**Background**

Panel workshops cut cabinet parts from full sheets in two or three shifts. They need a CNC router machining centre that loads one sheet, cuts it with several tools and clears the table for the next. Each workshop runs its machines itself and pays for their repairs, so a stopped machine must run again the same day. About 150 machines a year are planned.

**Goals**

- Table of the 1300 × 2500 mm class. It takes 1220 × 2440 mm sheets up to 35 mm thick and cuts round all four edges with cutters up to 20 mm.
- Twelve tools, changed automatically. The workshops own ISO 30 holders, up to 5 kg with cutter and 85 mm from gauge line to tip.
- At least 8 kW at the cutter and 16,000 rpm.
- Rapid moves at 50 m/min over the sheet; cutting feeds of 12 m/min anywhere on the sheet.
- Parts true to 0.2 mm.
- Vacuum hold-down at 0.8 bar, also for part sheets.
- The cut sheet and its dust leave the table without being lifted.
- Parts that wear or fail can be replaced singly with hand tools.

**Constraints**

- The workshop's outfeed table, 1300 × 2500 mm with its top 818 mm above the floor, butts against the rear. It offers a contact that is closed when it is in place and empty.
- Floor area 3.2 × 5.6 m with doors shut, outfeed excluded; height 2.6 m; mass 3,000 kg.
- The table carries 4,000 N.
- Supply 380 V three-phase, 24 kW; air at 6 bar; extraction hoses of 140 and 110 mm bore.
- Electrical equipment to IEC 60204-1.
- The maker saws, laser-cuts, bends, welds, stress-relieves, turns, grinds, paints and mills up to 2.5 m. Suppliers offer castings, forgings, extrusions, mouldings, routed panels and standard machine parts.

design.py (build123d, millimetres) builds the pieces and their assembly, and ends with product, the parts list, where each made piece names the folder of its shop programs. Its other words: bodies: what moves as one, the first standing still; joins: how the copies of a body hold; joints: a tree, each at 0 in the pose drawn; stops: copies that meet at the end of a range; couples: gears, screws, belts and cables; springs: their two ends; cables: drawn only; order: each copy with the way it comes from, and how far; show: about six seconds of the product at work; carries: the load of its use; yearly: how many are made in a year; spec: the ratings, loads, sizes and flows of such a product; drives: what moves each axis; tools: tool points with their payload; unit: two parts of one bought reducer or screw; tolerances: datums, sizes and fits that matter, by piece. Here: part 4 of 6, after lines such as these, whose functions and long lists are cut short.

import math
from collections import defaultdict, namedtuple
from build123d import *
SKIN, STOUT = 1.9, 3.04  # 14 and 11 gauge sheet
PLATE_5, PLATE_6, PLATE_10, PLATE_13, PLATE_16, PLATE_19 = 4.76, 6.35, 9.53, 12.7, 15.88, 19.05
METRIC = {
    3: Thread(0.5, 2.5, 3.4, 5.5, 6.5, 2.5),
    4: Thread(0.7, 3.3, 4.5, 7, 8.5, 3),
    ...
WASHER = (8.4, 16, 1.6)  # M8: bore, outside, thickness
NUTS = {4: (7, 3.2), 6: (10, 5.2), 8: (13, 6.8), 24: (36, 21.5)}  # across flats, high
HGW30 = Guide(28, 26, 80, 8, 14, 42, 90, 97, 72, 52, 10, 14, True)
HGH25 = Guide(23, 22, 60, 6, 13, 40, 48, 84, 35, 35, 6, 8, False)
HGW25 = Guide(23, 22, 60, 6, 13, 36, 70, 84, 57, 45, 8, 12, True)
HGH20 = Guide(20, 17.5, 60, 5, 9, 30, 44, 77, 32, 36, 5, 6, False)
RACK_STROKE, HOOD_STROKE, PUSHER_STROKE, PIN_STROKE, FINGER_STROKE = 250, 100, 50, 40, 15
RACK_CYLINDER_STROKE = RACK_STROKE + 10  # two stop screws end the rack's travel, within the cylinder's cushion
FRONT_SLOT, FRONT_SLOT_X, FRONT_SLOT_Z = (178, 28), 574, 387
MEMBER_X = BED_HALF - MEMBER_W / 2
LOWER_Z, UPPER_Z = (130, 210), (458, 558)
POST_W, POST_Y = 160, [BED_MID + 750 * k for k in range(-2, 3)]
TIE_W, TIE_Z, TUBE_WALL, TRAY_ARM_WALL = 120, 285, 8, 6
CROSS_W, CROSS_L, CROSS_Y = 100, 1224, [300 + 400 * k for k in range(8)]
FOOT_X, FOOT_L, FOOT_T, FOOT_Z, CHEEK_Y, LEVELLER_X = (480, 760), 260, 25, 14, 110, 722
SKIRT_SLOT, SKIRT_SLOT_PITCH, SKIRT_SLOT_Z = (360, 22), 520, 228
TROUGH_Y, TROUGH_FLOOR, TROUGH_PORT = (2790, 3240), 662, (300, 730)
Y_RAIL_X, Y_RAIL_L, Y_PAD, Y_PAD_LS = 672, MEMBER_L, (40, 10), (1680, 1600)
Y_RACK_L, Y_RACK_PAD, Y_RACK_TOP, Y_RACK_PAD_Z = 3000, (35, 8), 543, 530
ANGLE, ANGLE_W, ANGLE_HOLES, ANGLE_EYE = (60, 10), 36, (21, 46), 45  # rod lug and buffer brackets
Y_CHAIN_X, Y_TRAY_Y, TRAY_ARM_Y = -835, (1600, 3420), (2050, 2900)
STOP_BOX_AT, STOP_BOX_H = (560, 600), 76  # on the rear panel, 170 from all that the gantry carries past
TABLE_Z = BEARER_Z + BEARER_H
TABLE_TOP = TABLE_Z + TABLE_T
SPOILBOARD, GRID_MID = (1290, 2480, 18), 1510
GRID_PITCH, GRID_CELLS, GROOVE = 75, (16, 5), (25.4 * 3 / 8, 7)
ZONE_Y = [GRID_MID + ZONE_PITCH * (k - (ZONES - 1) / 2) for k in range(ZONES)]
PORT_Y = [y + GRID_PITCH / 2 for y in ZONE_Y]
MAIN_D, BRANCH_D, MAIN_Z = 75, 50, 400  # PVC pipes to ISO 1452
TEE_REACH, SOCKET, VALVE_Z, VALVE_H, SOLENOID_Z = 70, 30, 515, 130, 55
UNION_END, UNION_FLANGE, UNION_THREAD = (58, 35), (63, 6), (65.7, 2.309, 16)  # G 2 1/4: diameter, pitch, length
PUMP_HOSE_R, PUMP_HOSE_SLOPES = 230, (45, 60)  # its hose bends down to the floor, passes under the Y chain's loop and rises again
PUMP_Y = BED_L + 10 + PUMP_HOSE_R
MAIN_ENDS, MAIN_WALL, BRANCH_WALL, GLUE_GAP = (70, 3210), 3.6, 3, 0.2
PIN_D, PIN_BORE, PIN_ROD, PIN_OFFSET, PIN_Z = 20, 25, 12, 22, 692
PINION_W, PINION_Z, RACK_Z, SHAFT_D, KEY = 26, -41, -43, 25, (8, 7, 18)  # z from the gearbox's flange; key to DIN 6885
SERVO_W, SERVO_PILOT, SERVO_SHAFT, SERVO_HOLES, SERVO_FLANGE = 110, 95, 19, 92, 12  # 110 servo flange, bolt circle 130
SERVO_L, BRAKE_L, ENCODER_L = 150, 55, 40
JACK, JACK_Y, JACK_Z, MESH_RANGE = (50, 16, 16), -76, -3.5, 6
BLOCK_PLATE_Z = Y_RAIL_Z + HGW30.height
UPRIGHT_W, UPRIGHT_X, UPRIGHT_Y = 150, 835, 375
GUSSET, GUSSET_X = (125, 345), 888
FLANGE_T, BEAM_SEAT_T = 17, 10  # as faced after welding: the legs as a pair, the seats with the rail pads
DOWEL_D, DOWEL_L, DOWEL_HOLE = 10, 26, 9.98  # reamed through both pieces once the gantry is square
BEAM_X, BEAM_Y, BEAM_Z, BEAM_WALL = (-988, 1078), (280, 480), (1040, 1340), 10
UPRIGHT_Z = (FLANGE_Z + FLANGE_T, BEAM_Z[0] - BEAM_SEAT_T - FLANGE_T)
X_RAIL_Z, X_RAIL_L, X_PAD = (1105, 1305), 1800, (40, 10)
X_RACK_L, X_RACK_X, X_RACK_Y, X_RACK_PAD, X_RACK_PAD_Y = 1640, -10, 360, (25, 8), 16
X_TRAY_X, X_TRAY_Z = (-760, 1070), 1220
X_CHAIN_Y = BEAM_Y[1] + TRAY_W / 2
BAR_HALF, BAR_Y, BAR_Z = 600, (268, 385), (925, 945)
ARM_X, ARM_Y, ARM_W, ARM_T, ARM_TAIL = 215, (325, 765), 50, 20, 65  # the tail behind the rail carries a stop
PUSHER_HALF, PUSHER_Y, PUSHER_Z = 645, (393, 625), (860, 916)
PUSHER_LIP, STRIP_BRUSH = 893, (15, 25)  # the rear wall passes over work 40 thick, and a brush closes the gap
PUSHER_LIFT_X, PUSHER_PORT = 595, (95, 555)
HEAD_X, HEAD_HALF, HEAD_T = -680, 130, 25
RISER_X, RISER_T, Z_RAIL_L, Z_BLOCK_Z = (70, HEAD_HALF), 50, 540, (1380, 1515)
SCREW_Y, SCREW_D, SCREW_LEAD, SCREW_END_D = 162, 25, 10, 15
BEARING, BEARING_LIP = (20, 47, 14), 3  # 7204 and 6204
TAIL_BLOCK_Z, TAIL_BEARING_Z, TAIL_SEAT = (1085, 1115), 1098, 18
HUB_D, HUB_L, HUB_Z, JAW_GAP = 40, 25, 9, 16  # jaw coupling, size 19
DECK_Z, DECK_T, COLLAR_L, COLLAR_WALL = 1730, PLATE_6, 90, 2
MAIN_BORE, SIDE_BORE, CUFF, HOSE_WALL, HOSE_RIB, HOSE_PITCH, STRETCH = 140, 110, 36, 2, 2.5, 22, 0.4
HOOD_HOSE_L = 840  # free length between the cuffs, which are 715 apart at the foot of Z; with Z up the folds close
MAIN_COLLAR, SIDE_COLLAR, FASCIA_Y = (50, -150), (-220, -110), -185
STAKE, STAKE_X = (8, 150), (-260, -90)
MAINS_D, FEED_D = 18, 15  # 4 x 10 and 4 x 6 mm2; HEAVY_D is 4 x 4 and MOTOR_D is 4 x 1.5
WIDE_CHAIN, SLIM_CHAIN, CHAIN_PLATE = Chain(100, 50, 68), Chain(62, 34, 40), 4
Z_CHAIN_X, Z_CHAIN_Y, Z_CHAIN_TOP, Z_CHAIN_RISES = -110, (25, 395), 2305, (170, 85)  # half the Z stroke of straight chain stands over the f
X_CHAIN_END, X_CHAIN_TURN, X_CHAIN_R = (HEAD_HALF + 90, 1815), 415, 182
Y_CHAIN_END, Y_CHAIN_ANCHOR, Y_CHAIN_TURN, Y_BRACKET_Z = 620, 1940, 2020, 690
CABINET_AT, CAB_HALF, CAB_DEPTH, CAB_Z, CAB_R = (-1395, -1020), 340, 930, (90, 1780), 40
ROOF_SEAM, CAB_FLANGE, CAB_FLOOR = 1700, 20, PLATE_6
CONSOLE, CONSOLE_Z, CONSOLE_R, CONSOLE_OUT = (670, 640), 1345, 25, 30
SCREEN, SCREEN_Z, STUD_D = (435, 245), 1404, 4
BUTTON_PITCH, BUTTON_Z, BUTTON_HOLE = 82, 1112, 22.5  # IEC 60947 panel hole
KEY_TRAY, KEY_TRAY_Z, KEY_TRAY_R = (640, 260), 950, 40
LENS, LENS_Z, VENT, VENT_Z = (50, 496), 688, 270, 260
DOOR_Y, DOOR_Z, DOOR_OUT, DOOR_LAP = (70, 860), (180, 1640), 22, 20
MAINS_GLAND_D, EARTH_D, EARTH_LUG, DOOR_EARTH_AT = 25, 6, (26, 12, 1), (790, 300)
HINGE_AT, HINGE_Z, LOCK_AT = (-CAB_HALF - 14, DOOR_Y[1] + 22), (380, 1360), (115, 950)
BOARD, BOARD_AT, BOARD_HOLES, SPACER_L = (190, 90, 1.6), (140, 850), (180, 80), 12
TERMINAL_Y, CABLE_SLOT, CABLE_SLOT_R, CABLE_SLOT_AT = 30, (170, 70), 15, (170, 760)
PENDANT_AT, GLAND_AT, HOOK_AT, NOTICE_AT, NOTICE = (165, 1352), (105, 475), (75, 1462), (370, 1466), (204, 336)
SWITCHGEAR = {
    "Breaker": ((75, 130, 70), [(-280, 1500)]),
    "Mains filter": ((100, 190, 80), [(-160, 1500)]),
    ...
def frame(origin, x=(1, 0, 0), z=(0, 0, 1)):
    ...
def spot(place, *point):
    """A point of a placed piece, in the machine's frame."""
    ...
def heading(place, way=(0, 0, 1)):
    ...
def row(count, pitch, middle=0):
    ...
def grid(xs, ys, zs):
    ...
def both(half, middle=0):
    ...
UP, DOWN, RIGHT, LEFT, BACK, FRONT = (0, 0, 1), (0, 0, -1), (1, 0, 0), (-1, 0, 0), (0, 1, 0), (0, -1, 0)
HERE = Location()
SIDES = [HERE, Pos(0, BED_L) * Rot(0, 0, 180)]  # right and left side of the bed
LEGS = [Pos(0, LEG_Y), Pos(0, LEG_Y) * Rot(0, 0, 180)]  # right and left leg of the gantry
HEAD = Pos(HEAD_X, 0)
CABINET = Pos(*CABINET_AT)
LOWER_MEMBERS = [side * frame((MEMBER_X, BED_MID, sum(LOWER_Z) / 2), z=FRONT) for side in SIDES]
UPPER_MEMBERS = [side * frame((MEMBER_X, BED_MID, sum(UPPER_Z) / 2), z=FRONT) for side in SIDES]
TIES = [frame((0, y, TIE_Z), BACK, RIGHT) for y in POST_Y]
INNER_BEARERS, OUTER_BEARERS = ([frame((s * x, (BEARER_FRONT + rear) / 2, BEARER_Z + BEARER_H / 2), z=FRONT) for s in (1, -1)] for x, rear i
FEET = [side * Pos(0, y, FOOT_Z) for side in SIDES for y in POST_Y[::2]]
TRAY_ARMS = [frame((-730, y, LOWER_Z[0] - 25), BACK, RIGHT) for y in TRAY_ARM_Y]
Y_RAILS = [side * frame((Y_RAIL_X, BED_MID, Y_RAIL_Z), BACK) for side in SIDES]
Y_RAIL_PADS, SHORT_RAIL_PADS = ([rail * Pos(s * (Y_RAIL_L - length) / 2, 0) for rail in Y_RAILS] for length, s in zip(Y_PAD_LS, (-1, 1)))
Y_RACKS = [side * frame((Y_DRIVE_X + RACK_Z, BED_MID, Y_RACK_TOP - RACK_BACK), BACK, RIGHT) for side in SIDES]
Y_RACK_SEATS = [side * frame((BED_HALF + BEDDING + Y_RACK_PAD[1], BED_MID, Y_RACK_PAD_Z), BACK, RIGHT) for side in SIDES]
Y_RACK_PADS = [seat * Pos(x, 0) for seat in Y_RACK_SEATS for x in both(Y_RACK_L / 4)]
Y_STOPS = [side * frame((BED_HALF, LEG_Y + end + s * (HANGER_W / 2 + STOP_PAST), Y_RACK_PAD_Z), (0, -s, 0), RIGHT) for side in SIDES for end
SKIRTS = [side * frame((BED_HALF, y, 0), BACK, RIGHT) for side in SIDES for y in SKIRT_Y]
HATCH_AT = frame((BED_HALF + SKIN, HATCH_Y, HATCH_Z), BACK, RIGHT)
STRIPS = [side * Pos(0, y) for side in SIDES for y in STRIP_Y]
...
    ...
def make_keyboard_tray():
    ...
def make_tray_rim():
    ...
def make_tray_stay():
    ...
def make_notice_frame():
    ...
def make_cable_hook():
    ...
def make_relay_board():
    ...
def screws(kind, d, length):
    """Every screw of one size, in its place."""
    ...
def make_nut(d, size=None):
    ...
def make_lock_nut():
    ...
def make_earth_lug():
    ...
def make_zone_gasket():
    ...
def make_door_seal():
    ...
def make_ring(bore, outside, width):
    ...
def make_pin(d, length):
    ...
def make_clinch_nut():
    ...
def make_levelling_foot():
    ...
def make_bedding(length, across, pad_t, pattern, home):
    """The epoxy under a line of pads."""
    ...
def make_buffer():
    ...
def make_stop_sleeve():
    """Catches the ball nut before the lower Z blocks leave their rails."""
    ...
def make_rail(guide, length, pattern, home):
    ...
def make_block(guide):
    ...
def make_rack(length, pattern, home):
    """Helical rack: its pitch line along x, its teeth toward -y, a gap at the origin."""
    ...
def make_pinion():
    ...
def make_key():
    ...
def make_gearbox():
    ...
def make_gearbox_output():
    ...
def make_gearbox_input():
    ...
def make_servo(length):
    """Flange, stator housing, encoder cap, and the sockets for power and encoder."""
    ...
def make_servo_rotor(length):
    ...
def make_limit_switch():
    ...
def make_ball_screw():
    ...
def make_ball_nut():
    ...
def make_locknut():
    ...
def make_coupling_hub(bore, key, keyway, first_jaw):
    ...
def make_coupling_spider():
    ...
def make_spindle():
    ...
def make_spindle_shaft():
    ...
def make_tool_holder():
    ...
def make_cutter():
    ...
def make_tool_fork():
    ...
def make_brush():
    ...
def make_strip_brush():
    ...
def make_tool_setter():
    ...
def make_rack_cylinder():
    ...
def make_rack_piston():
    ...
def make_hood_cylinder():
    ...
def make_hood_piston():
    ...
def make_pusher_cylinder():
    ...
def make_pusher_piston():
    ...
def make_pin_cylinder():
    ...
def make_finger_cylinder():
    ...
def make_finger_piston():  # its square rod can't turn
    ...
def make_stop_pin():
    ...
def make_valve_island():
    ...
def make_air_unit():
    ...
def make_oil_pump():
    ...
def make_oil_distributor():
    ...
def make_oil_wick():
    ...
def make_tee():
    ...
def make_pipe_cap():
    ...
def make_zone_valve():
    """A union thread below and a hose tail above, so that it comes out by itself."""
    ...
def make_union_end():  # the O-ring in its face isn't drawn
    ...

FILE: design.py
def make_union_nut():
    height = (-UNION_FLANGE[1] - 5, UNION_THREAD[2])
    with BuildPart() as piece:
        boss(80, height)
        boss(UNION_END[0] + 0.5, height, mode=CUT)
        boss(UNION_THREAD[0], (-UNION_FLANGE[1], height[1]), mode=CUT)
        with PolarLocations(40, 8):
            Box(4, 10, 2 * height[1], mode=CUT)  # finger flutes
    return piece.part


def make_pipe_clip():
    rise = MAIN_Z - TIE_Z - TIE_W / 2
    with BuildPart() as piece:
        block(both(66), both(12), (0, 8))
        block(both(43), both(12), (8, rise + 8))
        rod(MAIN_D, (0, -12, rise), BACK, 24, CUT)
        drill(CLIP_SCREWS, home=PIPE_CLIPS[0])
    return piece.part


def make_vacuum_pump():
    """Skid, inlet filter, water ring pump, motor and separator tank; the origin lies under the inlet."""
    with BuildPart() as piece:
        block((-720, 260), (-20, 380), (0, 50))
        boss(170, (50, 520), (0, 100))
        rod(MAIN_D, (0, -SOCKET, MAIN_Z), BACK, 70)
        rod(80, (0, 130, 215), LEFT, 130)
        rod(290, (-110, 170, 215), LEFT, 170)
        rod(260, (-280, 170, 215), LEFT, 420)
        block((-620, -160), (80, 260), (50, 120))
        block((-520, -400), (110, 230), (330, 400))
        boss(170, (50, 480), (165, 280))
        rod(MAIN_D - 7, (0, 0, MAIN_Z), BACK, 100, CUT)
    return piece.part


# ================================================================ bought pieces: hoses and chains
def ribbed(path, root, rib, pitch, wall, cuffs, free=0):
    """A corrugated tube along a path, with a plain cuff before it, or at both ends. On a path shorter than its free length, its wall folds inward."""
    count = 2 * round((free or path.length) / pitch)
    depth = max(rib, math.sqrt(max(free**2 - path.length**2, 0)) / count)
    rings, across = [], Plane(path @ 0, z_dir=path % 0).x_dir
    for k in range(count + 1):
        way = path % (k / count)
        across = (across - way * across.dot(way)).normalized()
        rings.append((root + rib if k % 2 else root + rib - depth if 0 < k < count else root, Plane(path @ (k / count), across, way)))
    rings = [(root, rings[0][1].offset(-CUFF)), *rings, *[(root, rings[-1][1].offset(CUFF))] * (cuffs - 1)]
    outside = [Wire.make_circle(r, plane) for r, plane in rings]
    inside = [Wire.make_circle(r - wall, plane) for r, plane in rings if r < root + rib]
    skins = [face for wires in (outside, inside) for face in Shell.make_loft(wires, ruled=True).faces()]
    return Solid(Shell([*skins, *(Face(outside[k], [inside[k]]) for k in (0, -1))]))


def hose(bore, start, points, end=None):
    """A wire-reinforced hose from its cuff through points, to a screw-on cuff or lying loose."""
    points = [spot(start, 0, 0, CUFF), *map(Vector, points), *([spot(end, 0, 0, CUFF)] if end else [])]
    ways = [heading(start), -heading(end) if end else (points[-1] - points[-2]).normalized()]
    path = start.inverse() * Edge.make_spline(points, ways, scale=False)
    with BuildPart() as piece:
        add(ribbed(path, bore / 2 + HOSE_WALL, HOSE_RIB, HOSE_PITCH, HOSE_WALL + STRETCH / 2, 1, HOOD_HOSE_L if end else 0), clean=False)
    return piece.part


def make_vacuum_hose(bore, cuffs):
    length = (cuffs[1].position - cuffs[0].position).length
    with BuildPart() as piece:
        add(ribbed(Edge.make_line((0, 0, CUFF), (0, 0, length - CUFF)), bore / 2 + HOSE_WALL, HOSE_RIB, HOSE_PITCH / 2, HOSE_WALL + STRETCH / 2, 2), clean=False)
    return piece.part


def make_pump_hose():
    start, end = (spot(cuff, 0, 0, CUFF) for cuff in PUMP_CUFFS)
    root = MAIN_D / 2 + HOSE_WALL
    low = root + HOSE_RIB
    down, up = ((MAIN_Z - low) / math.tan(math.radians(slope)) for slope in PUMP_HOSE_SLOPES)
    crest = end.X + 10 + PUMP_HOSE_R * math.tan(math.radians(PUMP_HOSE_SLOPES[1] / 2))
    corners = [(0, MAIN_Z), (-down, low), (crest + up, low), (crest, MAIN_Z)]
    with BuildLine() as path:
        FilletPolyline(start, *((x, PUMP_Y, z) for x, z in corners), end, radius=PUMP_HOSE_R)
    with BuildPart() as piece:
        add(ribbed(PUMP_CUFFS[0].inverse() * path.wire(), root, HOSE_RIB, HOSE_PITCH, HOSE_WALL + STRETCH / 2, 2), clean=False)
    return piece.part


def make_main_hood_hose():
    return hose(MAIN_BORE, MAIN_CUFFS[1], [(-650, -185, 1612), (-705, -275, 1545), (-738, -325, 1430), (-690, -285, 1325)], MAIN_CUFFS[0])


def make_side_hood_hose():
    return hose(SIDE_BORE, SIDE_CUFFS[1], [(-930, -102, 1600), (-970, -55, 1490), (-935, -8, 1385), (-884, 1, 1305)], SIDE_CUFFS[0])


def make_main_top_hose():
    return hose(MAIN_BORE, MAIN_CUFFS[2], [(-622, -146, 1865), (-555, -105, 1945), (-462, -15, 1948), (-432, 110, 1985), (-438, 220, 2040), (-450, 335, 2050)])


def make_side_top_hose():
    return hose(SIDE_BORE, SIDE_CUFFS[2], [(-912, -75, 1860), (-925, 30, 1890), (-925, 300, 1860), (-925, 640, 1860), (-820, 745, 1865), (-590, 730, 1870), (-490, 725, 1920), (-470, 725, 2010)])


def make_pusher_hose():
    return hose(SIDE_BORE, SIDE_CUFFS[3], [(95, 605, 1100), (95, 690, 1190), (70, 705, 1320), (-90, 705, 1455), (-260, 705, 1425), (-448, 705, 1378), (-580, 705, 1418), (-661, 705, 1540), (-705, 705, 1670)])


def make_hose_clamp(bore):
    r = bore / 2 + HOSE_WALL
    with BuildPart() as piece:
        turned((r, 10), (r + 0.7, 10), (r + 0.7, 22), (r, 22))
        rod(10, (-8, -r - 5.2, 16), RIGHT, 16)  # worm housing
        rod(7, (8, -r - 5.2, 16), RIGHT, 6)  # the worm's head
    return piece.part


def chain_track(size, ends, centre, radius):
    """The line of a chain's pins: from its first end bracket, round a bend about centre, to the second; in the first one's frame."""
    home, lift = ends[0].inverse(), chain_lift(size)
    far, hub = (Vector(p.X, p.Z) for p in (spot(home * ends[1], 0, 0, lift), spot(home, *centre)))
    start, turn = Vector(0, lift), math.copysign(1, hub.Y - lift)
    lead = far + Vector(size.pitch, 0)
    leave = hub + (lead - hub).normalized().rotate(Axis.Z, -turn * math.degrees(math.acos(radius / (lead - hub).length))) * radius
    with BuildLine(mode=Mode.PRIVATE) as path:
        Line(start, (hub.X, lift))
        ThreePointArc((hub.X, lift), hub + Vector(radius, 0), leave)
        Polyline(leave, lead, far)
    return path.wire()


def chain(size, *course):
    track = chain_track(size, *course)
    count = 2 * round((track.length / size.pitch - 1) / 2) + 1
    pins = [track @ (k / count) for k in range(count + 1)]
    links = [Pos((a + b) / 2) * Rot(0, 0, math.degrees(math.atan2((b - a).Y, (b - a).X))) for a, b in zip(pins, pins[1:])]
    half = size.width / 2
    with BuildPart() as piece:
        for inset, plates in ((0, links[::2]), (CHAIN_PLATE, links[1::2])):
            with BuildSketch(Plane.XZ.offset(half - inset - CHAIN_PLATE), Plane.XZ.offset(inset - half)):
                with Locations(*plates):
                    SlotCenterToCenter(track.length / count, size.height - inset / 4)
                if not inset:
                    with Locations(*pins):
                        Circle(size.height / 6, mode=CUT)
            extrude(amount=CHAIN_PLATE)
        with BuildSketch(Plane.XZ.offset(CHAIN_PLATE - half)):
            with Locations(*links), Locations(*[(0, y) for y in both(size.height / 2 - 3)]):
                Rectangle(0.4 * size.pitch, 3)  # cross bars
        extrude(amount=size.width - 2 * CHAIN_PLATE)
    return piece.part


Y_CHAIN_R = (Y_BRACKET_Z - LOWER_Z[0] - STOUT) / 2
Z_CHAIN_R = (Z_CHAIN_Y[1] - Z_CHAIN_Y[0]) / 2
Y_CHAIN_HUB = (Y_CHAIN_X, Y_CHAIN_TURN, Y_BRACKET_Z + chain_lift(WIDE_CHAIN) - Y_CHAIN_R)
X_CHAIN_HUB = (X_CHAIN_TURN, X_CHAIN_Y, X_TRAY_Z + STOUT + chain_lift(WIDE_CHAIN) + X_CHAIN_R)
Z_CHAIN_HUB = (HEAD_X + Z_CHAIN_X, sum(Z_CHAIN_Y) / 2, Z_CHAIN_TOP - Z_CHAIN_R)
Y_CHAIN = (WIDE_CHAIN, Y_CHAIN_ENDS, Y_CHAIN_HUB, Y_CHAIN_R)
X_CHAIN = (WIDE_CHAIN, X_CHAIN_ENDS, X_CHAIN_HUB, X_CHAIN_R)
Z_CHAIN = (SLIM_CHAIN, Z_CHAIN_ENDS, Z_CHAIN_HUB, Z_CHAIN_R)


def make_y_chain():
    return chain(*Y_CHAIN)


def make_x_chain():
    return chain(*X_CHAIN)


def make_z_chain():
    return chain(*Z_CHAIN)


def make_chain_end(size, pattern, home):
    half = size.width / 2
    with BuildPart() as piece:
        block((-72, 10), both(half + 3), (0, CHAIN_PLATE + size.height - 6))
        block((-72, 10), both(half), (CHAIN_PLATE, size.height), CUT)
        block((-30, 10), both(half), (0, CHAIN_PLATE), CUT)
        drill(pattern, home=home)
    return piece.part


# ================================================================ bought pieces: electrics and cabinet fittings
def make_switchgear(name):
    (width, height, depth), _ = SWITCHGEAR[name]
    with BuildPart() as piece:
        slab((width, height + 34), (0, 3), 3)
        slab((width, height), (3, 0.7 * depth), 2)
        slab((width, height - 30), (0.7 * depth, depth), 2)  # the terminals lie on the two ledges
        with Locations(*grid(row(max(width // 16, 1), 14), both(height / 2 - 8), 0.7 * depth)):
            Box(8, 8, 12, mode=CUT)
        if depth > 150:
            with Locations(*grid(row(width // 7 - 1, 7), 0, 48)):
                Box(5, height, 80, mode=CUT)  # heat sink
            slab((width - 30, 22), (depth - 1, depth), 2, (0, height / 4), CUT)  # display
        drill(GEAR_SCREWS[name], home=GEAR[name][0])
    return piece.part


def make_head_terminals():
    with BuildPart() as piece:
        slab((160, 35), (0, 3), 2)
        for x in row(10, 12):
            slab((11, 44), (3, 45), 0, (x, 0))
        drill(HEAD_TERMINAL_SCREWS, home=HEAD_TERMINALS)
    return piece.part


def make_screen():
    with BuildPart() as piece:
        slab((SCREEN[0] + 66, SCREEN[1] + 40), (-SKIN - 2, -SKIN), 4)
        slab((SCREEN[0] + 20, SCREEN[1] + 30), (-45, -SKIN - 2), 4)
        with Locations(*[(WELL_FACE * Pos(0, SCREEN_Z)).inverse() * stud for stud in SCREEN_STUDS]):
            Hole(METRIC[4].clear / 2, 10)
    return piece.part


def make_button():
    with BuildPart() as piece:
        turned((0, -45), (11, -45), (11, 0), (15, 0), (15, 8), (12, 10), (11, 13), (0, 14))
    return piece.part


def make_stop_button():
    with BuildPart() as piece:
        turned((0, -45), (11, -45), (11, 0), (15, 0), (15, 10), (10, 12), (10, 20), (20, 20), (20, 28), (13, 34), (0, 35))
    return piece.part


def make_isolator():
    with BuildPart() as piece:
        boss(22, (-60, 0))
        slab((64, 64), (0, 10), 6)
        slab((14, 54), (10, 34), 5)
    return piece.part


def make_gland(d, bore):
    r = d / 2
    with BuildPart() as piece:
        turned((0, -10), (r, -10), (r, 0), (r + 2, 0), (r + 2, 20), (r, 25), (0, 25))
        hexagon(d + 6, (0, 5))
        boss(bore, (-10, 25), mode=CUT)
    return piece.part


def make_outfeed_socket():
    with BuildPart() as piece:
        turned((0, -20), (11, -20), (11, 0), (14, 0), (14, 3), (10, 3), (10, 15), (8, 15), (8, 3), (0, 3))
        block(both(1.5), (6, 9), (3, 15))  # key
    return piece.part


def make_cable_grommet():
    length, width = CABLE_SLOT
    with BuildPart() as piece:
        slab((length + STRETCH, width + STRETCH), (0, CAB_FLOOR), CABLE_SLOT_R)
        slab((length + 14, width + 14), (-4, 0), CABLE_SLOT_R + 7)
        for (across, up), d in FLOOR_CABLES.items():
            boss(d, (-4, CAB_FLOOR), (-across, up), CUT)  # grips and seals one cable
    return piece.part


def flanged_box():
    block((0, 8), both(50), (20, 40))
    slab((52, 68), (0, STOP_BOX_H), 6, (26, 0))
    drill(SETTER_SCREWS, home=TERMINAL_BOX)


def make_terminal_box():
    with BuildPart() as piece:
        flanged_box()
    return piece.part


def make_stop_box():
    with BuildPart() as piece:
        flanged_box()
        rod(20, (52, 0, STOP_BOX_H / 2), RIGHT, 12)
        rod(40, (64, 0, STOP_BOX_H / 2), RIGHT, 12)
    return piece.part


def make_pendant():
    with BuildPart() as piece:
        slab((76, 180), (0, 36), 14)
        fillet(piece.edges().group_by(Axis.Z)[-1], 5)
        boss(60, (36, 52), (0, 38))  # handwheel
        boss(12, (52, 68), (18, 38))
        for y in (-22, -60):
            boss(24, (36, 50), (0, y))  # axis and step selectors
        rod(26, (0, 90, 18), BACK, 16)
    return piece.part


def make_pendant_cord():
    (x, y), (gx, gy) = PENDANT_AT, GLAND_AT
    points = [(x, y - 90 - CUFF, 18), (x - 25, 1080, 18), (x - 60, 820, 18), (gx - 25, 660, 20), (gx - 5, gy + 80, 55), (gx, gy + 20, 68), (gx, gy, CUFF)]
    with BuildPart() as piece:
        add(ribbed(Edge.make_spline(points, [FRONT, DOWN]), 5, 4, 20, 2, 2), clean=False)
    return piece.part


def grille(size, depth, pattern, home):
    with BuildPart() as piece:
        slab((size, size), (0, depth), 8)
        with Locations(*grid(0, row((size - 50) // 16, 16), 0)):
            Box(size - 56, 9, 2 * depth, mode=CUT)
        tap(pattern, home=home)
    return piece.part


def make_filter_fan():
    return grille(VENT + 46, 70, FAN_SCREWS, FAN)


def make_outlet_filter():
    return grille(250, 24, OUTLET_SCREWS, OUTLET)


def make_castor():
    with BuildPart() as piece:
        slab((84, 84), (-4, 0), 8)
        boss(52, (-16, -4))
        block(both(20), both(16), (-66, -16))
        block(both(15), both(16), (-66, -20), CUT)
        rod(10, (-20, 0, 33 - CAB_Z[0]), RIGHT, 40)
        rod(66, (-13, 0, 33 - CAB_Z[0]), RIGHT, 26)
        drill(CASTOR_SCREWS, home=CASTORS[0])
    return piece.part


def make_hinge_pin():
    with BuildPart() as piece:
        boss(14, (0, 40))
        block((0, 14), both(3), (0, 40))
        boss(8, (40, 70))
    return piece.part


def make_hinge_socket():
    with BuildPart() as piece:
        boss(14, (40, 80))
        block(both(3), (DOOR_Y[1] - HINGE_AT[1], 0), (40, 80))
        boss(8.1, (40, 72), mode=CUT)
    return piece.part


def make_lock_body():
    with BuildPart() as piece:
        turned((6.05, -18), (11, -18), (11, 0), (14, 0), (13, 5), (8.05, 5), (8.05, -4), (6.05, -4))
    return piece.part


def make_lock_key():
    with BuildPart() as piece:
        turned((0, CAM_Z[1]), (8, CAM_Z[1]), (8, -18.05), (6, -18.05), (6, -3.95), (8, -3.95), (8, -2), (0, -2))
        with BuildSketch(Plane.XY.offset(-2)):
            RegularPolygon(5, 3)  # sunk in the body, so that only an electrician's triangular key turns it (IEC 60204-1, 6.2.2)
        extrude(amount=6.5)
        slab((8, 8), (CAM_Z[0] + 0.5, CAM_Z[1]))
        tap(LOCK_SCREW, home=LOCK)
    return piece.part


def make_lock_cam():
    with BuildPart() as piece:
        slab((46, 20), CAM_Z, 7, (13, 0))
        face = piece.faces().sort_by(Axis.Z)[-1]
        chamfer(face.edges(), 5.5, 2, reference=face)  # a ramp that draws the door onto its seal
        slab((8, 8), CAM_Z, mode=CUT)
    return piece.part


def make_bed_socket():
    with BuildPart() as piece:
        block(both(56), (0, 62), (0, 5))
        block(both(56), (0, 40), (5, 58))
        block(both(48), (0, 14), (12, 50), CUT)
        block((40, 48), (0, 14), (42, 50))  # key
        drill(CONNECTOR_SCREWS, home=CONNECTOR)
    return piece.part


def make_bed_plug():
    with BuildPart() as piece:
        block(both(56), (-60, 0), (4, 58))
        block(both(48), (0, 14), (12, 50))
        block((40, 48), (0, 14), (42, 50), CUT)
    return piece.part


def copies(piece, places):
    return [place * piece for place in places]


def along_main(y):
    return frame((0, y, MAIN_Z), z=BACK)


if __name__ == "__main__":
    button, wide_end = make_button(), make_chain_end(WIDE_CHAIN, FIXED_END_SCREWS, Y_CHAIN_ENDS[0])
    tray = CABINET * Pos(0, -SKIN, KEY_TRAY_Z)
    collar_z = DECK_Z + (DECK_T - COLLAR_L) / 2
    thrust = [THRUST_TOP * Pos(0, 0, -k * BEARING[2]) for k in (2, 1)]
    assembly = Compound(children=[
        *copies(make_lower_member(), LOWER_MEMBERS),  # Lower member
        *copies(make_upper_member(), UPPER_MEMBERS),  # Upper member
        *copies(make_post(), [Pos(s * MEMBER_X, y, (LOWER_Z[1] + UPPER_Z[0]) / 2) for s in (1, -1) for y in POST_Y]),  # Post
        *copies(make_tie(), TIES),  # Tie
        *copies(make_cross_member(), [frame((0, y, UPPER_Z[1] + CROSS_W / 2), BACK, RIGHT) for y in CROSS_Y]),  # Cross member
        *copies(make_inner_bearer(), INNER_BEARERS),  # Inner bearer
        OUTER_BEARERS[0] * make_right_bearer(),  # Right bearer
        OUTER_BEARERS[1] * make_left_bearer(),  # Left bearer
        *copies(make_foot_plate(), FEET),  # Foot plate
        *copies(make_foot_cheek(), [foot * Pos(0, y, FOOT_T) for foot in FEET for y in both(CHEEK_Y)]),  # Foot cheek
        *copies(make_levelling_foot(), [foot * Pos(LEVELLER_X, 0, -FOOT_Z) for foot in FEET]),  # Levelling foot
        *copies(make_nut(24), [foot * Pos(LEVELLER_X, 0, FOOT_T) for foot in FEET]),  # Nut M24
        *copies(make_tray_arm(), TRAY_ARMS),  # Tray arm
        *copies(make_bedding(Y_RAIL_L, both(Y_PAD[0] / 2), Y_PAD[1], Y_RAIL_SCREWS, Y_RAILS[0]), Y_RAILS),  # Rail bedding
        *copies(make_bedding(Y_RACK_L, (-Y_RACK_PAD[0] / 2, Y_RACK_TOP - Y_RACK_PAD_Z), Y_RACK_PAD[1], Y_RACK_SCREWS, Y_RACK_SEATS[0]), Y_RACK_SEATS),  # Rack bedding
        *copies(make_y_rail_pad(), Y_RAIL_PADS),  # Y rail pad
        *copies(make_short_rail_pad(), SHORT_RAIL_PADS),  # Short rail pad
        *copies(make_y_rack_pad(), Y_RACK_PADS),  # Y rack pad
        HERE * make_table_apron(),  # Table apron
        HERE * make_front_panel(),  # Front panel
        SIDES[1] * make_rear_panel(),  # Rear panel
        *copies(make_front_inlay(), [frame((x, SKIN, FRONT_SLOT_Z), z=BACK) for x in both(FRONT_SLOT_X)]),  # Front inlay
        *copies(make_skirt(), [SKIRTS[0], *SKIRTS[2:]]),  # Skirt
        SKIRTS[1] * make_hatch_skirt(),  # Hatch skirt
        *copies(make_skirt_inlay(), [place * frame((x, SKIRT_SLOT_Z, 0), z=DOWN) for place in SKIRTS for x in row(3, SKIRT_SLOT_PITCH)]),  # Skirt inlay
        HATCH_AT * make_hatch(),  # Hatch
        *copies(make_clinch_nut(), [place * frame((0, 0, -2 * SKIN), z=DOWN) for place in HATCH_SCREWS.places]),  # Clinch nut
        *copies(make_rail_cover(), STRIPS),  # Rail cover
        HERE * make_dust_trough(),  # Dust trough
        HERE * make_trough_grate(),  # Trough grate
        Y_TRAY * make_y_chain_tray(),  # Y chain tray
        *copies(make_buffer_bracket(), Y_STOPS + X_STOPS + RACK_STOPS),  # Buffer bracket
        *copies(make_buffer(), [*(stop * frame((ANGLE[1], 0, ANGLE_EYE), BACK, RIGHT) for stop in Y_STOPS + X_STOPS), Z_BUFFER]),  # Buffer
        *copies(make_switch_flag(), Y_FLAGS + X_FLAGS),  # Switch flag
        *copies(make_rail(HGW30, Y_RAIL_L, Y_RAIL_SCREWS, Y_RAILS[0]), Y_RAILS),  # Y rail
        *copies(make_rack(Y_RACK_L, Y_RACK_SCREWS, Y_RACKS[0]), Y_RACKS),  # Y rack
        AIR_UNIT * make_air_unit(),  # Air unit
        CONNECTOR * make_bed_socket(),  # Bed socket
        CONNECTOR * make_bed_plug(),  # Bed plug
        *copies(make_stop_box(), STOP_BOXES),  # Stop box
        OUTFEED_SOCKET * make_outfeed_socket(),  # Outfeed socket
        TERMINAL_BOX * make_terminal_box(),  # Terminal box
        SETTER * make_tool_setter(),  # Tool setter

        Pos(0, 0, TABLE_Z) * make_grid_table(),  # Grid table
        *copies(make_ring(*WASHER), [place * Pos(0, 0, -WASHER[2]) for place in TABLE_SCREWS.places + SLOT_SCREWS.places]),  # Washer
        *copies(make_zone_gasket(), [Pos(0, y, TABLE_TOP - GROOVE[1]) for y in ZONE_Y]),  # Zone gasket
        Pos(0, GRID_MID, TABLE_TOP) * make_spoilboard(),  # Spoilboard
        *copies(make_tee(), [Pos(0, y, MAIN_Z) for y in PORT_Y]),  # Tee
        *copies(make_main_pipe(), [along_main(y + TEE_REACH - SOCKET) for y in PORT_Y[:-1]]),  # Main pipe
        along_main(MAIN_ENDS[0]) * make_front_pipe(),  # Front pipe
        along_main(MAIN_ENDS[0]) * make_pipe_cap(),  # Pipe cap
        along_main(PORT_Y[-1] + TEE_REACH - SOCKET) * make_tail_pipe(),  # Tail pipe
        *copies(make_valve_nipple(), [Pos(0, y, MAIN_Z + TEE_REACH - SOCKET) for y in PORT_Y]),  # Valve nipple
        *copies(make_union_end(), ZONE_VALVES),  # Union end
        *copies(make_union_nut(), ZONE_VALVES),  # Union nut
        *copies(make_zone_valve(), ZONE_VALVES),  # Zone valve
        *copies(make_zone_pipe(), ZONE_PIPES),  # Zone pipe
        *copies(make_vacuum_hose(BRANCH_D, ZONE_CUFFS[0]), [cuffs[0] for cuffs in ZONE_CUFFS]),  # Zone hose
        *copies(make_hose_clamp(BRANCH_D), [cuff for cuffs in ZONE_CUFFS for cuff in cuffs]),  # Zone hose clip
        PUMP_CUFFS[0] * make_pump_hose(),  # Pump hose
        *copies(make_hose_clamp(MAIN_D), PUMP_CUFFS),  # Pump hose clip
        *copies(make_pipe_clip(), PIPE_CLIPS),  # Pipe clip
        PUMP * make_vacuum_pump(),  # Vacuum pump
        *copies(make_pin_cylinder(), PINS[:2]),  # Pin cylinder
        *copies(make_stop_pin(), PINS[:2]),  # Stop pin
        *copies(make_finger_cylinder(), PINS[2:]),  # Finger cylinder
        *copies(make_finger_piston(), PINS[2:]),  # Finger piston
        *copies(make_stop_finger(), FINGERS),  # Stop finger

        *copies(make_gearbox_plate(), DRIVES),  # Gearbox plate
        *copies(make_gearbox(), DRIVES),  # Gearbox
        *copies(make_gearbox_output(), DRIVES),  # Gearbox output
        *copies(make_gearbox_input(), DRIVES),  # Gearbox input
        *copies(make_key(), DRIVES),  # Key
        *copies(make_pinion(), [drive * Pos(0, 0, PINION_Z) for drive in DRIVES]),  # Pinion
        *copies(make_pinion_washer(), [drive * Pos(0, 0, PINION_Z - PINION_W / 2) for drive in DRIVES]),  # Pinion washer
        *copies(make_servo(SERVO_L), SERVOS),  # Servo
        *copies(make_servo_rotor(SERVO_L), SERVOS),  # Servo rotor
        *copies(make_jack_block(), JACKS),  # Jack block
        *copies(make_nut(6), [*(drive * frame((0, JACK_Y - JACK[1] / 2, JACK_Z), z=FRONT) for drive in DRIVES), EARTHS[-1] * Pos(0, 0, EARTH_LUG[2])]),  # Nut M6

        *copies(make_limit_switch(), RACK_SWITCHES),  # Proximity sensor
        *copies(make_limit_switch(), Z_SWITCHES),  # Z sensor
        *copies(make_pinion_guard(), GUARDS),  # Pinion guard
        *copies(make_oil_wick(), DRIVES),  # Oil wick
        *copies(make_oil_distributor(), OILERS),  # Oil distributor

        *copies(make_block(HGW30), Y_BLOCKS),  # Y block
        *copies(make_block_plate(), [leg * Pos(0, 0, BLOCK_PLATE_Z) for leg in LEGS]),  # Block plate
        *copies(make_drive_hanger(), DRIVES[:2]),  # Drive hanger
        *copies(make_drive_cover(), LEGS),  # Drive cover
        *copies(make_foot_flange(), FOOT_FLANGES),  # Foot flange
        *copies(make_upright(), UPRIGHTS),  # Upright
        *copies(make_gusset(), [Pos(s * GUSSET_X, UPRIGHT_Y - UPRIGHT_W / 2, UPRIGHT_Z[0]) for s in (1, -1)]),  # Gusset
        *copies(make_top_flange(), TOP_FLANGES),  # Top flange
        *copies(make_beam_seat(), [flange * Pos(0, 0, FLANGE_T) for flange in TOP_FLANGES]),  # Beam seat
        *copies(make_pin(DOWEL_D, DOWEL_L), BEAM_DOWELS + [place * frame((0, 0, DOWEL_L / 2), z=DOWN) for place in FOOT_DOWELS]),  # Dowel
        BEAM * make_beam(),  # Beam
        *copies(make_end_plate(), BEAM_ENDS),  # End plate
        *copies(make_beam_cap(), [end * Pos(0, 0, PLATE_10) for end in BEAM_ENDS]),  # Beam cap
        *copies(make_x_rail_pad(), X_RAIL_PADS),  # X rail pad
        X_RACK_SEAT * make_x_rack_pad(),  # X rack pad
        *copies(make_rail(HGH25, X_RAIL_L, X_RAIL_SCREWS, X_RAILS[0]), X_RAILS),  # X rail
        X_RACK * make_rack(X_RACK_L, X_RACK_SCREWS, X_RACK),  # X rack
        Pos(0, 0, BEAM_Z[0]) * make_drip_tray(),  # Drip tray
        Pos(0, BEAM_Y[1], X_TRAY_Z) * make_x_chain_tray(),  # X chain tray
        UPRIGHT_BACKS[1] * make_y_chain_bracket(),  # Y chain bracket
        UPRIGHT_BACKS[0] * make_oil_pump(),  # Oil pump
        VALVE_ISLAND * make_valve_island(),  # Valve island

        Pos(0, sum(BAR_Y) / 2, BAR_Z[0]) * make_tool_bar(),  # Tool bar
        *copies(make_tool_fork(), FORK_PLACES),  # Tool fork
        SPINDLE * make_tool_holder(),  # Tool holder
        SPINDLE * make_cutter(),  # Cutter
        *copies(make_rack_arm(), RACK_RAILS),  # Rack arm
        *copies(make_rail(HGH20, ARM_Y[1] - ARM_Y[0], RACK_RAIL_SCREWS, RACK_RAILS[0]), RACK_RAILS),  # Rack rail
        *copies(make_block(HGH20), RACK_BLOCKS),  # Rack block
        *copies(make_rack_hanger(), RACK_HANGERS),  # Rack hanger
        CYLINDER_BRACKET * make_cylinder_bracket(),  # Cylinder bracket
        RACK_CYLINDER * make_rack_cylinder(),  # Rack cylinder
        RACK_CYLINDER * make_rack_piston(),  # Rack piston
        ROD_LUG * make_rod_lug(),  # Rod lug
        *copies(make_nut(8), [stop * frame((ANGLE[1], 0, ANGLE_EYE), BACK, RIGHT) for stop in RACK_STOPS]),  # Nut M8
        *copies(make_lift_bracket(), PUSHER_LIFTS),  # Lift bracket
        *copies(make_pusher_cylinder(), PUSHER_LIFTS),  # Pusher cylinder
        *copies(make_pusher_piston(), PUSHER_LIFTS),  # Pusher piston
        HERE * make_pusher(),  # Pusher
        BLADE_AT * make_pusher_blade(),  # Pusher blade
        Pos(0, PUSHER_Y[1], PUSHER_LIP) * make_strip_brush(),  # Strip brush
        *copies(make_pusher_end(), [frame((s * PUSHER_HALF, sum(PUSHER_Y) / 2, sum(PUSHER_Z) / 2), BACK, (s, 0, 0)) for s in (1, -1)]),  # Pusher end

        *copies(make_block(HGH25), X_BLOCKS),  # X block
        HEAD * make_carriage_plate(),  # Carriage plate
        HEAD * make_motor_shelf(),  # Motor shelf
        *copies(make_shelf_rib(), RIBS),  # Shelf rib
        *copies(make_rail_riser(), RISERS),  # Rail riser
        *copies(make_rail(HGW25, Z_RAIL_L, Z_RAIL_SCREWS, Z_RAILS[0]), Z_RAILS),  # Z rail
        *copies(make_block(HGW25), Z_BLOCKS),  # Z block
        SCREW_TOP * make_top_plate(),  # Top plate
        THRUST_TOP * make_bearing_cap(),  # Bearing cap
        SCREW_TOP * make_motor_mount(),  # Motor mount
        SCREW_AXIS * make_tail_block(),  # Tail block
        SCREW_AXIS * Pos(0, 0, TAIL_BLOCK_Z[1]) * make_stop_sleeve(),  # Stop sleeve
        SCREW_AXIS * make_ball_screw(),  # Ball screw
        BALL_NUT * make_ball_nut(),  # Ball nut
        BALL_NUT * make_nut_housing(),  # Nut housing
        *copies(make_ring(BEARING[0], 31, BEARING[2]), thrust),  # Thrust inner ring
        *copies(make_ring(31.1, *BEARING[1:]), thrust),  # Thrust outer ring
        SCREW_AXIS * Pos(0, 0, TAIL_BEARING_Z) * make_ring(BEARING[0], 28.6, BEARING[2]),  # Tail inner ring
        SCREW_AXIS * Pos(0, 0, TAIL_BEARING_Z) * make_ring(29.2, *BEARING[1:]),  # Tail outer ring
        THRUST_TOP * make_locknut(),  # Locknut
        SCREW_TOP * Pos(0, 0, HUB_Z) * make_coupling_hub(SCREW_END_D, 5, 2.3, 0),  # Screw hub
        SCREW_TOP * Pos(0, 0, HUB_Z + HUB_L) * make_coupling_spider(),  # Coupling spider
        SCREW_TOP * frame((0, 0, HUB_Z + 2 * HUB_L + JAW_GAP), z=DOWN) * make_coupling_hub(SERVO_SHAFT, 6, 2.8, 60),  # Motor hub
        Z_SERVO * make_servo(SERVO_L + BRAKE_L),  # Z servo
        Z_SERVO * make_servo_rotor(SERVO_L + BRAKE_L),  # Z servo rotor
        HEAD * make_slide_plate(),  # Slide plate
        HEAD * make_spindle_saddle(),  # Spindle saddle
        SPINDLE * make_spindle(),  # Spindle
        SPINDLE * make_spindle_shaft(),  # Spindle shaft
        HEAD * make_right_shroud(),  # Right shroud
        HEAD * make_left_shroud(),  # Left shroud
        *copies(make_hood_lug(), HOOD_LUGS),  # Hood lug
        *copies(make_hood_cylinder(), HOOD_LIFTS),  # Hood cylinder
        *copies(make_hood_piston(), HOOD_LIFTS),  # Hood piston
        HOOD * make_hood_top(),  # Hood top
        HOOD * make_hood_pan(),  # Hood pan
        HOOD * make_hood_outer_wall(),  # Hood outer wall
        HOOD * make_hood_inner_wall(),  # Hood inner wall
        SPIGOTS[0] * make_main_spigot(),  # Main spigot
        SPIGOTS[1] * make_side_spigot(),  # Side spigot
        HOOD * make_brush(),  # Brush
        HEAD * make_head_cover(),  # Head cover
        HEAD * make_mast(),  # Mast
        HEAD * make_chain_boom(),  # Chain boom
        X_CHAIN_ENDS[1] * make_chain_ledge(),  # Chain ledge
        HEAD * make_junction_box(),  # Junction box
        HEAD * make_junction_hoop(),  # Junction hoop
        HEAD * make_junction_lid(),  # Junction lid
        HEAD_TERMINALS * make_head_terminals(),  # Head terminals
        *copies(make_weld_tab(), BOX_TABS + CONSOLE_TABS),  # Weld tab
        HEAD * make_hose_deck(),  # Hose deck
        HEAD * frame((-155, FASCIA_Y, DECK_Z + 5), z=FRONT) * make_fascia(),  # Fascia
        *copies(make_hose_stake(), [HEAD * Pos(x, FASCIA_Y + 10, DECK_Z + DECK_T) for x in STAKE_X]),  # Hose stake
        HEAD * Pos(*MAIN_COLLAR, collar_z) * make_main_collar(),  # Main collar
        *copies(make_side_collar(), [HEAD * Pos(*SIDE_COLLAR, collar_z), Pos(*PUSHER_PORT, PUSHER_Z[1]), frame((TROUGH_PORT[0], TROUGH_Y[1], TROUGH_PORT[1]), z=BACK)]),  # Side collar
        *copies(make_chain_post(), Z_CHAIN_POSTS),  # Chain post

        MAIN_CUFFS[1] * make_main_hood_hose(),  # Main hood hose
        SIDE_CUFFS[1] * make_side_hood_hose(),  # Side hood hose
        MAIN_CUFFS[0] * make_ring(MAIN_BORE - STRETCH, MAIN_BORE + 2 * HOSE_WALL, CUFF),  # Main hose cuff
        SIDE_CUFFS[0] * make_ring(SIDE_BORE - STRETCH, SIDE_BORE + 2 * HOSE_WALL, CUFF),  # Side hose cuff
        MAIN_CUFFS[2] * make_main_top_hose(),  # Main top hose
        SIDE_CUFFS[2] * make_side_top_hose(),  # Side top hose
        SIDE_CUFFS[3] * make_pusher_hose(),  # Pusher hose
        *copies(make_hose_clamp(MAIN_BORE), MAIN_CUFFS),  # Main hose clip
        *copies(make_hose_clamp(SIDE_BORE), SIDE_CUFFS),  # Side hose clip
        Y_CHAIN_ENDS[0] * make_y_chain(),  # Y chain
        X_CHAIN_ENDS[0] * make_x_chain(),  # X chain
        Z_CHAIN_ENDS[0] * make_z_chain(),  # Z chain
        *copies(wide_end, Y_CHAIN_ENDS),  # Y chain end
        *copies(wide_end, X_CHAIN_ENDS),  # X chain end
        *copies(make_chain_end(SLIM_CHAIN, Z_CHAIN_SCREWS, Z_CHAIN_ENDS[0]), Z_CHAIN_ENDS),  # Z chain end

        CABINET * make_cabinet_floor(),  # Cabinet floor
        CABINET * Pos(CAB_HALF, CAB_DEPTH / 2) * make_cabinet_side(),  # Cabinet side
        CABINET * frame((-CAB_HALF, CAB_DEPTH / 2, 0), LEFT) * make_door_frame(),  # Door frame
        CABINET * make_cabinet_roof(),  # Cabinet roof
        CAB_FRONT * make_cabinet_front(),  # Cabinet front
        CAB_REAR * make_cabinet_rear(),  # Cabinet rear
        CABINET * Pos(-CAB_HALF - DOOR_OUT, 0) * make_cabinet_door(),  # Cabinet door
        CABINET * frame((-CAB_HALF, sum(DOOR_Y) / 2, sum(DOOR_Z) / 2), FRONT, LEFT) * make_door_seal(),  # Door seal
        *copies(make_hinge_pin(), HINGES),  # Hinge pin
        *copies(make_hinge_socket(), HINGES),  # Hinge socket
        LOCK * make_lock_body(),  # Lock body
        LOCK * make_lock_key(),  # Lock key
        LOCK * make_lock_cam(),  # Lock cam
        *copies(make_castor(), CASTORS),  # Castor
        *copies(make_stiffener(), STIFFENERS),  # Stiffener
        GEAR_FACE * make_mounting_panel(),  # Mounting panel
        CAB_FRONT * Pos(0, LENS_Z, -3) * make_cabinet_inlay(),  # Cabinet inlay
        CAB_FRONT * Pos(0, CONSOLE_Z, CONSOLE_OUT) * make_console_frame(),  # Console frame
        *copies(make_console_band(), [CAB_FRONT * Pos(0, CONSOLE_Z) * Rot(0, 0, a) for a in (0, 180)]),  # Console band
        WELL_FACE * make_console_well(),  # Console well
        WELL_FACE * Pos(0, BUTTON_Z) * make_button_plate(),  # Button plate
        WELL_FACE * Pos(0, SCREEN_Z) * make_screen(),  # Screen
        *copies(make_pin(STUD_D, 12), SCREEN_STUDS),  # Stud
        *copies(make_nut(4), [stud * Pos(0, 0, SKIN + 2) for stud in SCREEN_STUDS]),  # Nut M4
        BUTTONS[0] * make_stop_button(),  # Stop button
        *copies(button, BUTTONS[1:3]),  # White button
        BUTTONS[3] * button,  # Red button
        BUTTONS[4] * button,  # Green button
        BUTTONS[5] * button,  # Black button
        *copies(make_nut(22, (28, 5)), PANEL_NUTS),  # Panel nut
        tray * make_keyboard_tray(),  # Keyboard tray
        tray * make_tray_rim(),  # Tray rim
        *copies(make_tray_stay(), [tray * Pos(x, 0) for x in both(KEY_TRAY[0] / 2 - 12)]),  # Tray stay
        CAB_RIGHT * Pos(*NOTICE_AT) * make_notice_frame(),  # Notice frame
        CAB_RIGHT * Pos(*HOOK_AT) * make_cable_hook(),  # Cable hook
        CAB_RIGHT * Pos(*PENDANT_AT) * make_pendant(),  # Pendant
        CAB_RIGHT * make_pendant_cord(),  # Pendant cord
        *copies(make_gland(22, 12.5), GLANDS),  # Gland
        MAINS_GLAND * make_gland(MAINS_GLAND_D, MAINS_D),  # Mains gland
        MAINS_GLAND * frame((0, 0, -SKIN), z=DOWN) * make_nut(MAINS_GLAND_D, (32, 6)),  # Gland nut
        *copies(make_earth_lug(), EARTHS),  # Earth lug
        EARTHS[-1] * Pos(0, 0, -SKIN) * make_pin(EARTH_D, 12),  # Earth stud
        CABINET * Pos(*CABLE_SLOT_AT, CAB_Z[0]) * make_cable_grommet(),  # Cable grommet
        ISOLATOR * make_isolator(),  # Isolator
        FAN * make_filter_fan(),  # Filter fan
        OUTLET * make_outlet_filter(),  # Outlet filter
        *copies(make_switchgear("Breaker"), GEAR["Breaker"]),  # Breaker
        *copies(make_switchgear("Mains filter"), GEAR["Mains filter"]),  # Mains filter
        *copies(make_switchgear("Servo breaker"), GEAR["Servo breaker"]),  # Servo breaker
        *copies(make_switchgear("Spindle breaker"), GEAR["Spindle breaker"]),  # Spindle breaker
        *copies(make_switchgear("Motor protector"), GEAR["Motor protector"]),  # Motor protector
        *copies(make_switchgear("Control breaker"), GEAR["Control breaker"]),  # Control breaker
        *copies(make_switchgear("Contactor"), GEAR["Contactor"]),  # Contactor
        *copies(make_switchgear("Safety relay"), GEAR["Safety relay"]),  # Safety relay
        *copies(make_switchgear("Brake relay"), GEAR["Brake relay"]),  # Brake relay
        *copies(make_switchgear("Power supply"), GEAR["Power supply"]),  # Power supply
        *copies(make_switchgear("Servo drive"), GEAR["Servo drive"]),  # Servo drive
        *copies(make_switchgear("Inverter"), GEAR["Inverter"]),  # Inverter
        *copies(make_switchgear("Controller"), GEAR["Controller"]),  # Controller
        *copies(make_switchgear("Braking resistor"), GEAR["Braking resistor"]),  # Braking resistor
        *copies(make_switchgear("Terminal rail"), GEAR["Terminal rail"]),  # Terminal rail
        *copies(make_switchgear("Signal rail"), GEAR["Signal rail"]),  # Signal rail
        RELAY_BOARD * make_relay_board(),  # Relay board
        *copies(make_ring(3, 4.2, SPACER_L), [RELAY_BOARD * Pos(x, y, -SPACER_L) for x, y, _ in BOARD_SCREWS.points]),  # Standoff

        *copies(make_lock_nut(), [place for group in Screws.every for place in group.nuts]),  # Lock nut M5

        *screws("Button", 5, 10),  # Button screw M5x10
        *screws("Button", 5, 12),  # Button screw M5x12
        *screws("Button", 6, 12),  # Button screw M6x12
        *screws("Cap", 3, 6),  # Cap screw M3x6
        *screws("Cap", 4, 8),  # Cap screw M4x8
        *screws("Cap", 4, 25),  # Cap screw M4x25
        *screws("Cap", 5, 10),  # Cap screw M5x10
        *screws("Cap", 5, 12),  # Cap screw M5x12
        *screws("Cap", 5, 16),  # Cap screw M5x16
        *screws("Cap", 5, 20),  # Cap screw M5x20
        *screws("Cap", 5, 35),  # Cap screw M5x35
        *screws("Cap", 6, 8),  # Cap screw M6x8
        *screws("Cap", 6, 10),  # Cap screw M6x10
        *screws("Cap", 6, 12),  # Cap screw M6x12
        *screws("Cap", 6, 16),  # Cap screw M6x16
        *screws("Cap", 6, 20),  # Cap screw M6x20
        *screws("Cap", 6, 25),  # Cap screw M6x25
        *screws("Cap", 6, 30),  # Cap screw M6x30
        *screws("Cap", 6, 35),  # Cap screw M6x35
        *screws("Cap", 8, 12),  # Cap screw M8x12
        *screws("Cap", 8, 16),  # Cap screw M8x16
        *screws("Cap", 8, 20),  # Cap screw M8x20
        *screws("Cap", 8, 25),  # Cap screw M8x25
        *screws("Cap", 8, 30),  # Cap screw M8x30
        *screws("Cap", 8, 35),  # Cap screw M8x35
        *screws("Cap", 8, 45),  # Cap screw M8x45
        *screws("Cap", 8, 55),  # Cap screw M8x55
        *screws("Cap", 8, 70),  # Cap screw M8x70
        *screws("Cap", 10, 20),  # Cap screw M10x20
        *screws("Cap", 10, 25),  # Cap screw M10x25
        *screws("Cap", 10, 35),  # Cap screw M10x35
        *screws("Cap", 12, 40),  # Cap screw M12x40
        *screws("Cap", 16, 40),  # Cap screw M16x40
        *screws("Nylon", 8, 25),  # Nylon screw M8x25
        *screws("Sunk", 5, 10),  # Sunk screw M5x10
        *screws("Sunk", 5, 16),  # Sunk screw M5x16
        *screws("Sunk", 5, 35),  # Sunk screw M5x35
        *screws("Sunk", 8, 20),  # Sunk screw M8x20
        *screws("Sunk", 8, 40),  # Sunk screw M8x40
    ])


# ================================================================ the list of pieces
WHITE, TEAL, BLACK, GREY = "#e4e2e3 paint", "#1097b0 paint", "#1d1d20 paint", "#8f8c8e paint"
STEEL, SHEET, ALUMINIUM = "mild steel S235", "steel DC01", "aluminium 6061-T6"
MADE = [
    (STEEL, WHITE, "Lower member, Upper member, Post, Tie, Cross member, Inner bearer, Right bearer, Left bearer, Foot plate, Foot cheek, Tray arm, Table apron"),
    (STEEL, WHITE, "Y rail pad, Short rail pad, Y rack pad, X rail pad, X rack pad, Block plate, Drive hanger, Foot flange, Upright, Gusset, Top flange, Beam seat, Beam, End plate"),
    (STEEL, WHITE, "X chain tray, Y chain tray, Y chain bracket, Pusher, Pusher end, Fascia, Hose stake, Side collar, Cabinet floor, Stiffener"),
    (SHEET, WHITE, "Front panel, Rear panel, Skirt, Hatch skirt, Dust trough, Trough grate, Drive cover, Beam cap"),
    (SHEET, WHITE, "Cabinet side, Door frame, Cabinet door, Cabinet roof, Cabinet front, Cabinet rear"),
    (SHEET, TEAL, "Hatch, Rail cover, Drip tray, Console frame, Console band, Console well, Keyboard tray, Tray rim, Tray stay"),
    (SHEET, BLACK, "Head cover, Junction box, Junction hoop, Junction lid, Button plate"),
    (STEEL, BLACK, "Hose deck, Main collar, Mast, Chain boom, Chain ledge, Chain post, Weld tab, Cable hook"),
    ("structural steel S355", BLACK, "Buffer bracket, Rod lug"),
    (STEEL, TEAL, "Cylinder bracket, Main spigot, Side spigot"),
    (SHEET, TEAL, "Hood top, Hood pan, Hood outer wall, Hood inner wall, Right shroud, Left shroud"),
    (STEEL, GREY, "Lift bracket"),
    (STEEL, "blackened steel", "Gearbox plate, Jack block, Pinion washer, Bearing cap, Switch flag"),
    ("galvanised steel DX51D", "zinc steel", "Mounting panel"),
    (ALUMINIUM, "aluminium", "Carriage plate, Motor shelf, Shelf rib, Rail riser, Top plate, Motor mount, Tail block, Nut housing, Slide plate, Hood lug, Rack arm"),
    (ALUMINIUM, TEAL, "Spindle saddle, Tool bar"),
    (ALUMINIUM, BLACK, "Rack hanger"),
    ("phenolic laminate", "#332b29 plastic", "Grid table"),
    ("acetal (POM)", "white plastic", "Pusher blade, Pinion guard, Stop finger"),
    ("MDF", "MDF", "Spoilboard"),
    ("PVC", "grey plastic", "Main pipe, Front pipe, Tail pipe, Valve nipple, Zone pipe"),
    ("acrylic", "#15525c plastic", "Front inlay, Cabinet inlay"),
    ("acrylic", "#3a3330 plastic", "Skirt inlay"),
    ("acrylic", "black plastic", "Notice frame"),
    ("FR4", "green plastic", "Relay board"),
]


def bought(name, grams, finish="steel", material="steel", **more):
    return {"bought": name, "grams": grams, "finish": finish, "material": material, **more}


def thread(d, start, end, male=False, pitch=None):
    return {"male": male, "d": d, "pitch": pitch or METRIC[d].pitch, "from": list(start), "to": list(end)}


def tapped(pattern, home, grip, depth, index=0):
    """The threads that a bought piece has for one set of screws."""
    return [thread(pattern.d, *(spot(home.inverse() * place, 0, 0, -z) for z in (grip, grip + depth))) for place in pattern.sets[index]]


def guide_unit(axis, kind, guide, length, grams_a_mm, block_grams):
    name = f"linear guide {kind}, rail {length} long"
    holes = [thread(guide.thread, (x, y, z), (x, y, z - guide.depth)) for x, y, z in grid(both(guide.along / 2), both(guide.across / 2), guide.height)]
    return {f"{axis} rail": bought(name, round(grams_a_mm * length)), f"{axis} block": bought(name, block_grams, threads=holes)}


def hose_piece(bore, grams, kind=""):
    return bought(f"wire-reinforced polyurethane dust hose, bore {bore}{kind}", grams, "#dcbcab plastic", "TPU")


def panel_part(name, grams, finish, reach, material="PA6"):
    return bought(name, grams, finish, material, threads=[thread(22, (0, 0, 0), (0, 0, -reach), True, 1.5)])


SERVO = "AC servo motor, 110 flange, 1.5 kW, 4.8 N m (peak 14), 3000 rpm, 17-bit encoder"
Z_SERVO_NAME = SERVO + ", with 24 V 8 N m spring brake"
GEARBOX = "planetary gearbox, size 115, 10:1"
RACK_SET = "hardened helical rack and pinion set, module 2, 30 teeth"
BALL_SCREW = "ball screw 25 x 10 with wiper nut and machined ends"
SPINDLE_NAME = "air-cooled spindle motor 380 V 9 kW 18000 rpm, ISO 30 drawbar clamp, with 24 V 40 W fan and thermal switch"
RACK_AIR = f"air cylinder ISO 15552, 32 x {RACK_CYLINDER_STROKE}, long rod with M6 female end, with cushions, reed switches and speed valves"
HOOD_AIR = f"compact air cylinder 25 x {HOOD_STROKE}, with reed switch and speed valves"
PUSHER_AIR = f"guided air cylinder 25 x {PUSHER_STROKE}, with reed switches and speed valves"
PIN_AIR = f"spring-return air cylinder {PIN_BORE} x {PIN_STROKE} with stop pin and side flange"
FINGER_AIR = f"spring-return air cylinder {PIN_BORE} x {FINGER_STROKE} with non-rotating rod, end plate and side flange"
COUPLING = "backlash-free jaw coupling 40 x 66, 17 N m, with keyed clamp hubs 15 and 19"
EPOXY = "steel-filled epoxy resin for bedding machine ways"
THRUST = "sealed angular contact ball bearing 7204"
CONCERTINA = f", {HOOD_HOSE_L} long, compressible 3:1"
PIECES = {
    **{name: {"folder": name.lower().replace(" ", "_"), "material": material, "finish": finish} for material, finish, names in MADE for name in names.split(", ")},
    **{s.name: {"bought": f"{dict(Cap='ISO4762', Button='ISO7380', Sunk='ISO10642')[s.kind]} M{s.d}x{s.length}", "finish": "zinc steel" if s.kind == "Button" else "blackened steel"} for s in Screws.every if s.kind != "Nylon"},
    SPOILBOARD_SCREWS.name: bought("nylon cheese head screw M8 x 25", 2, "white plastic", "PA6", threads=[thread(8, (0, 0, 0), (0, 0, -SPOILBOARD_SCREWS.length), True)]),
    **{f"Nut M{d}": {"bought": f"ISO4032 M{d}"} for d in NUTS},
    "Lock nut M5": {"bought": "ISO7040 M5"},
    "Earth stud": {"bought": "STUD M6x12"},
    "Earth lug": bought("crimped earth ring terminal M6", 4, "zinc steel", "copper"),
    "Washer": {"bought": "ISO7089 M8"},
    "Dowel": {"bought": f"ISO2338 {DOWEL_D}x{DOWEL_L}"},
    "Clinch nut": {"bought": "CLINCH M6"},
    "Stud": {"bought": "STUD M4x12"},
    "Standoff": {"bought": f"STANDOFF M3x{SPACER_L}"},
    "Tail inner ring": {"bought": "BEARING 6204"},
    "Tail outer ring": {"bought": "BEARING 6204"},
    "Thrust inner ring": bought(THRUST, 45),
    "Thrust outer ring": bought(THRUST, 65),
    "Key": bought("parallel key DIN 6885 B 8x7x18", 8),
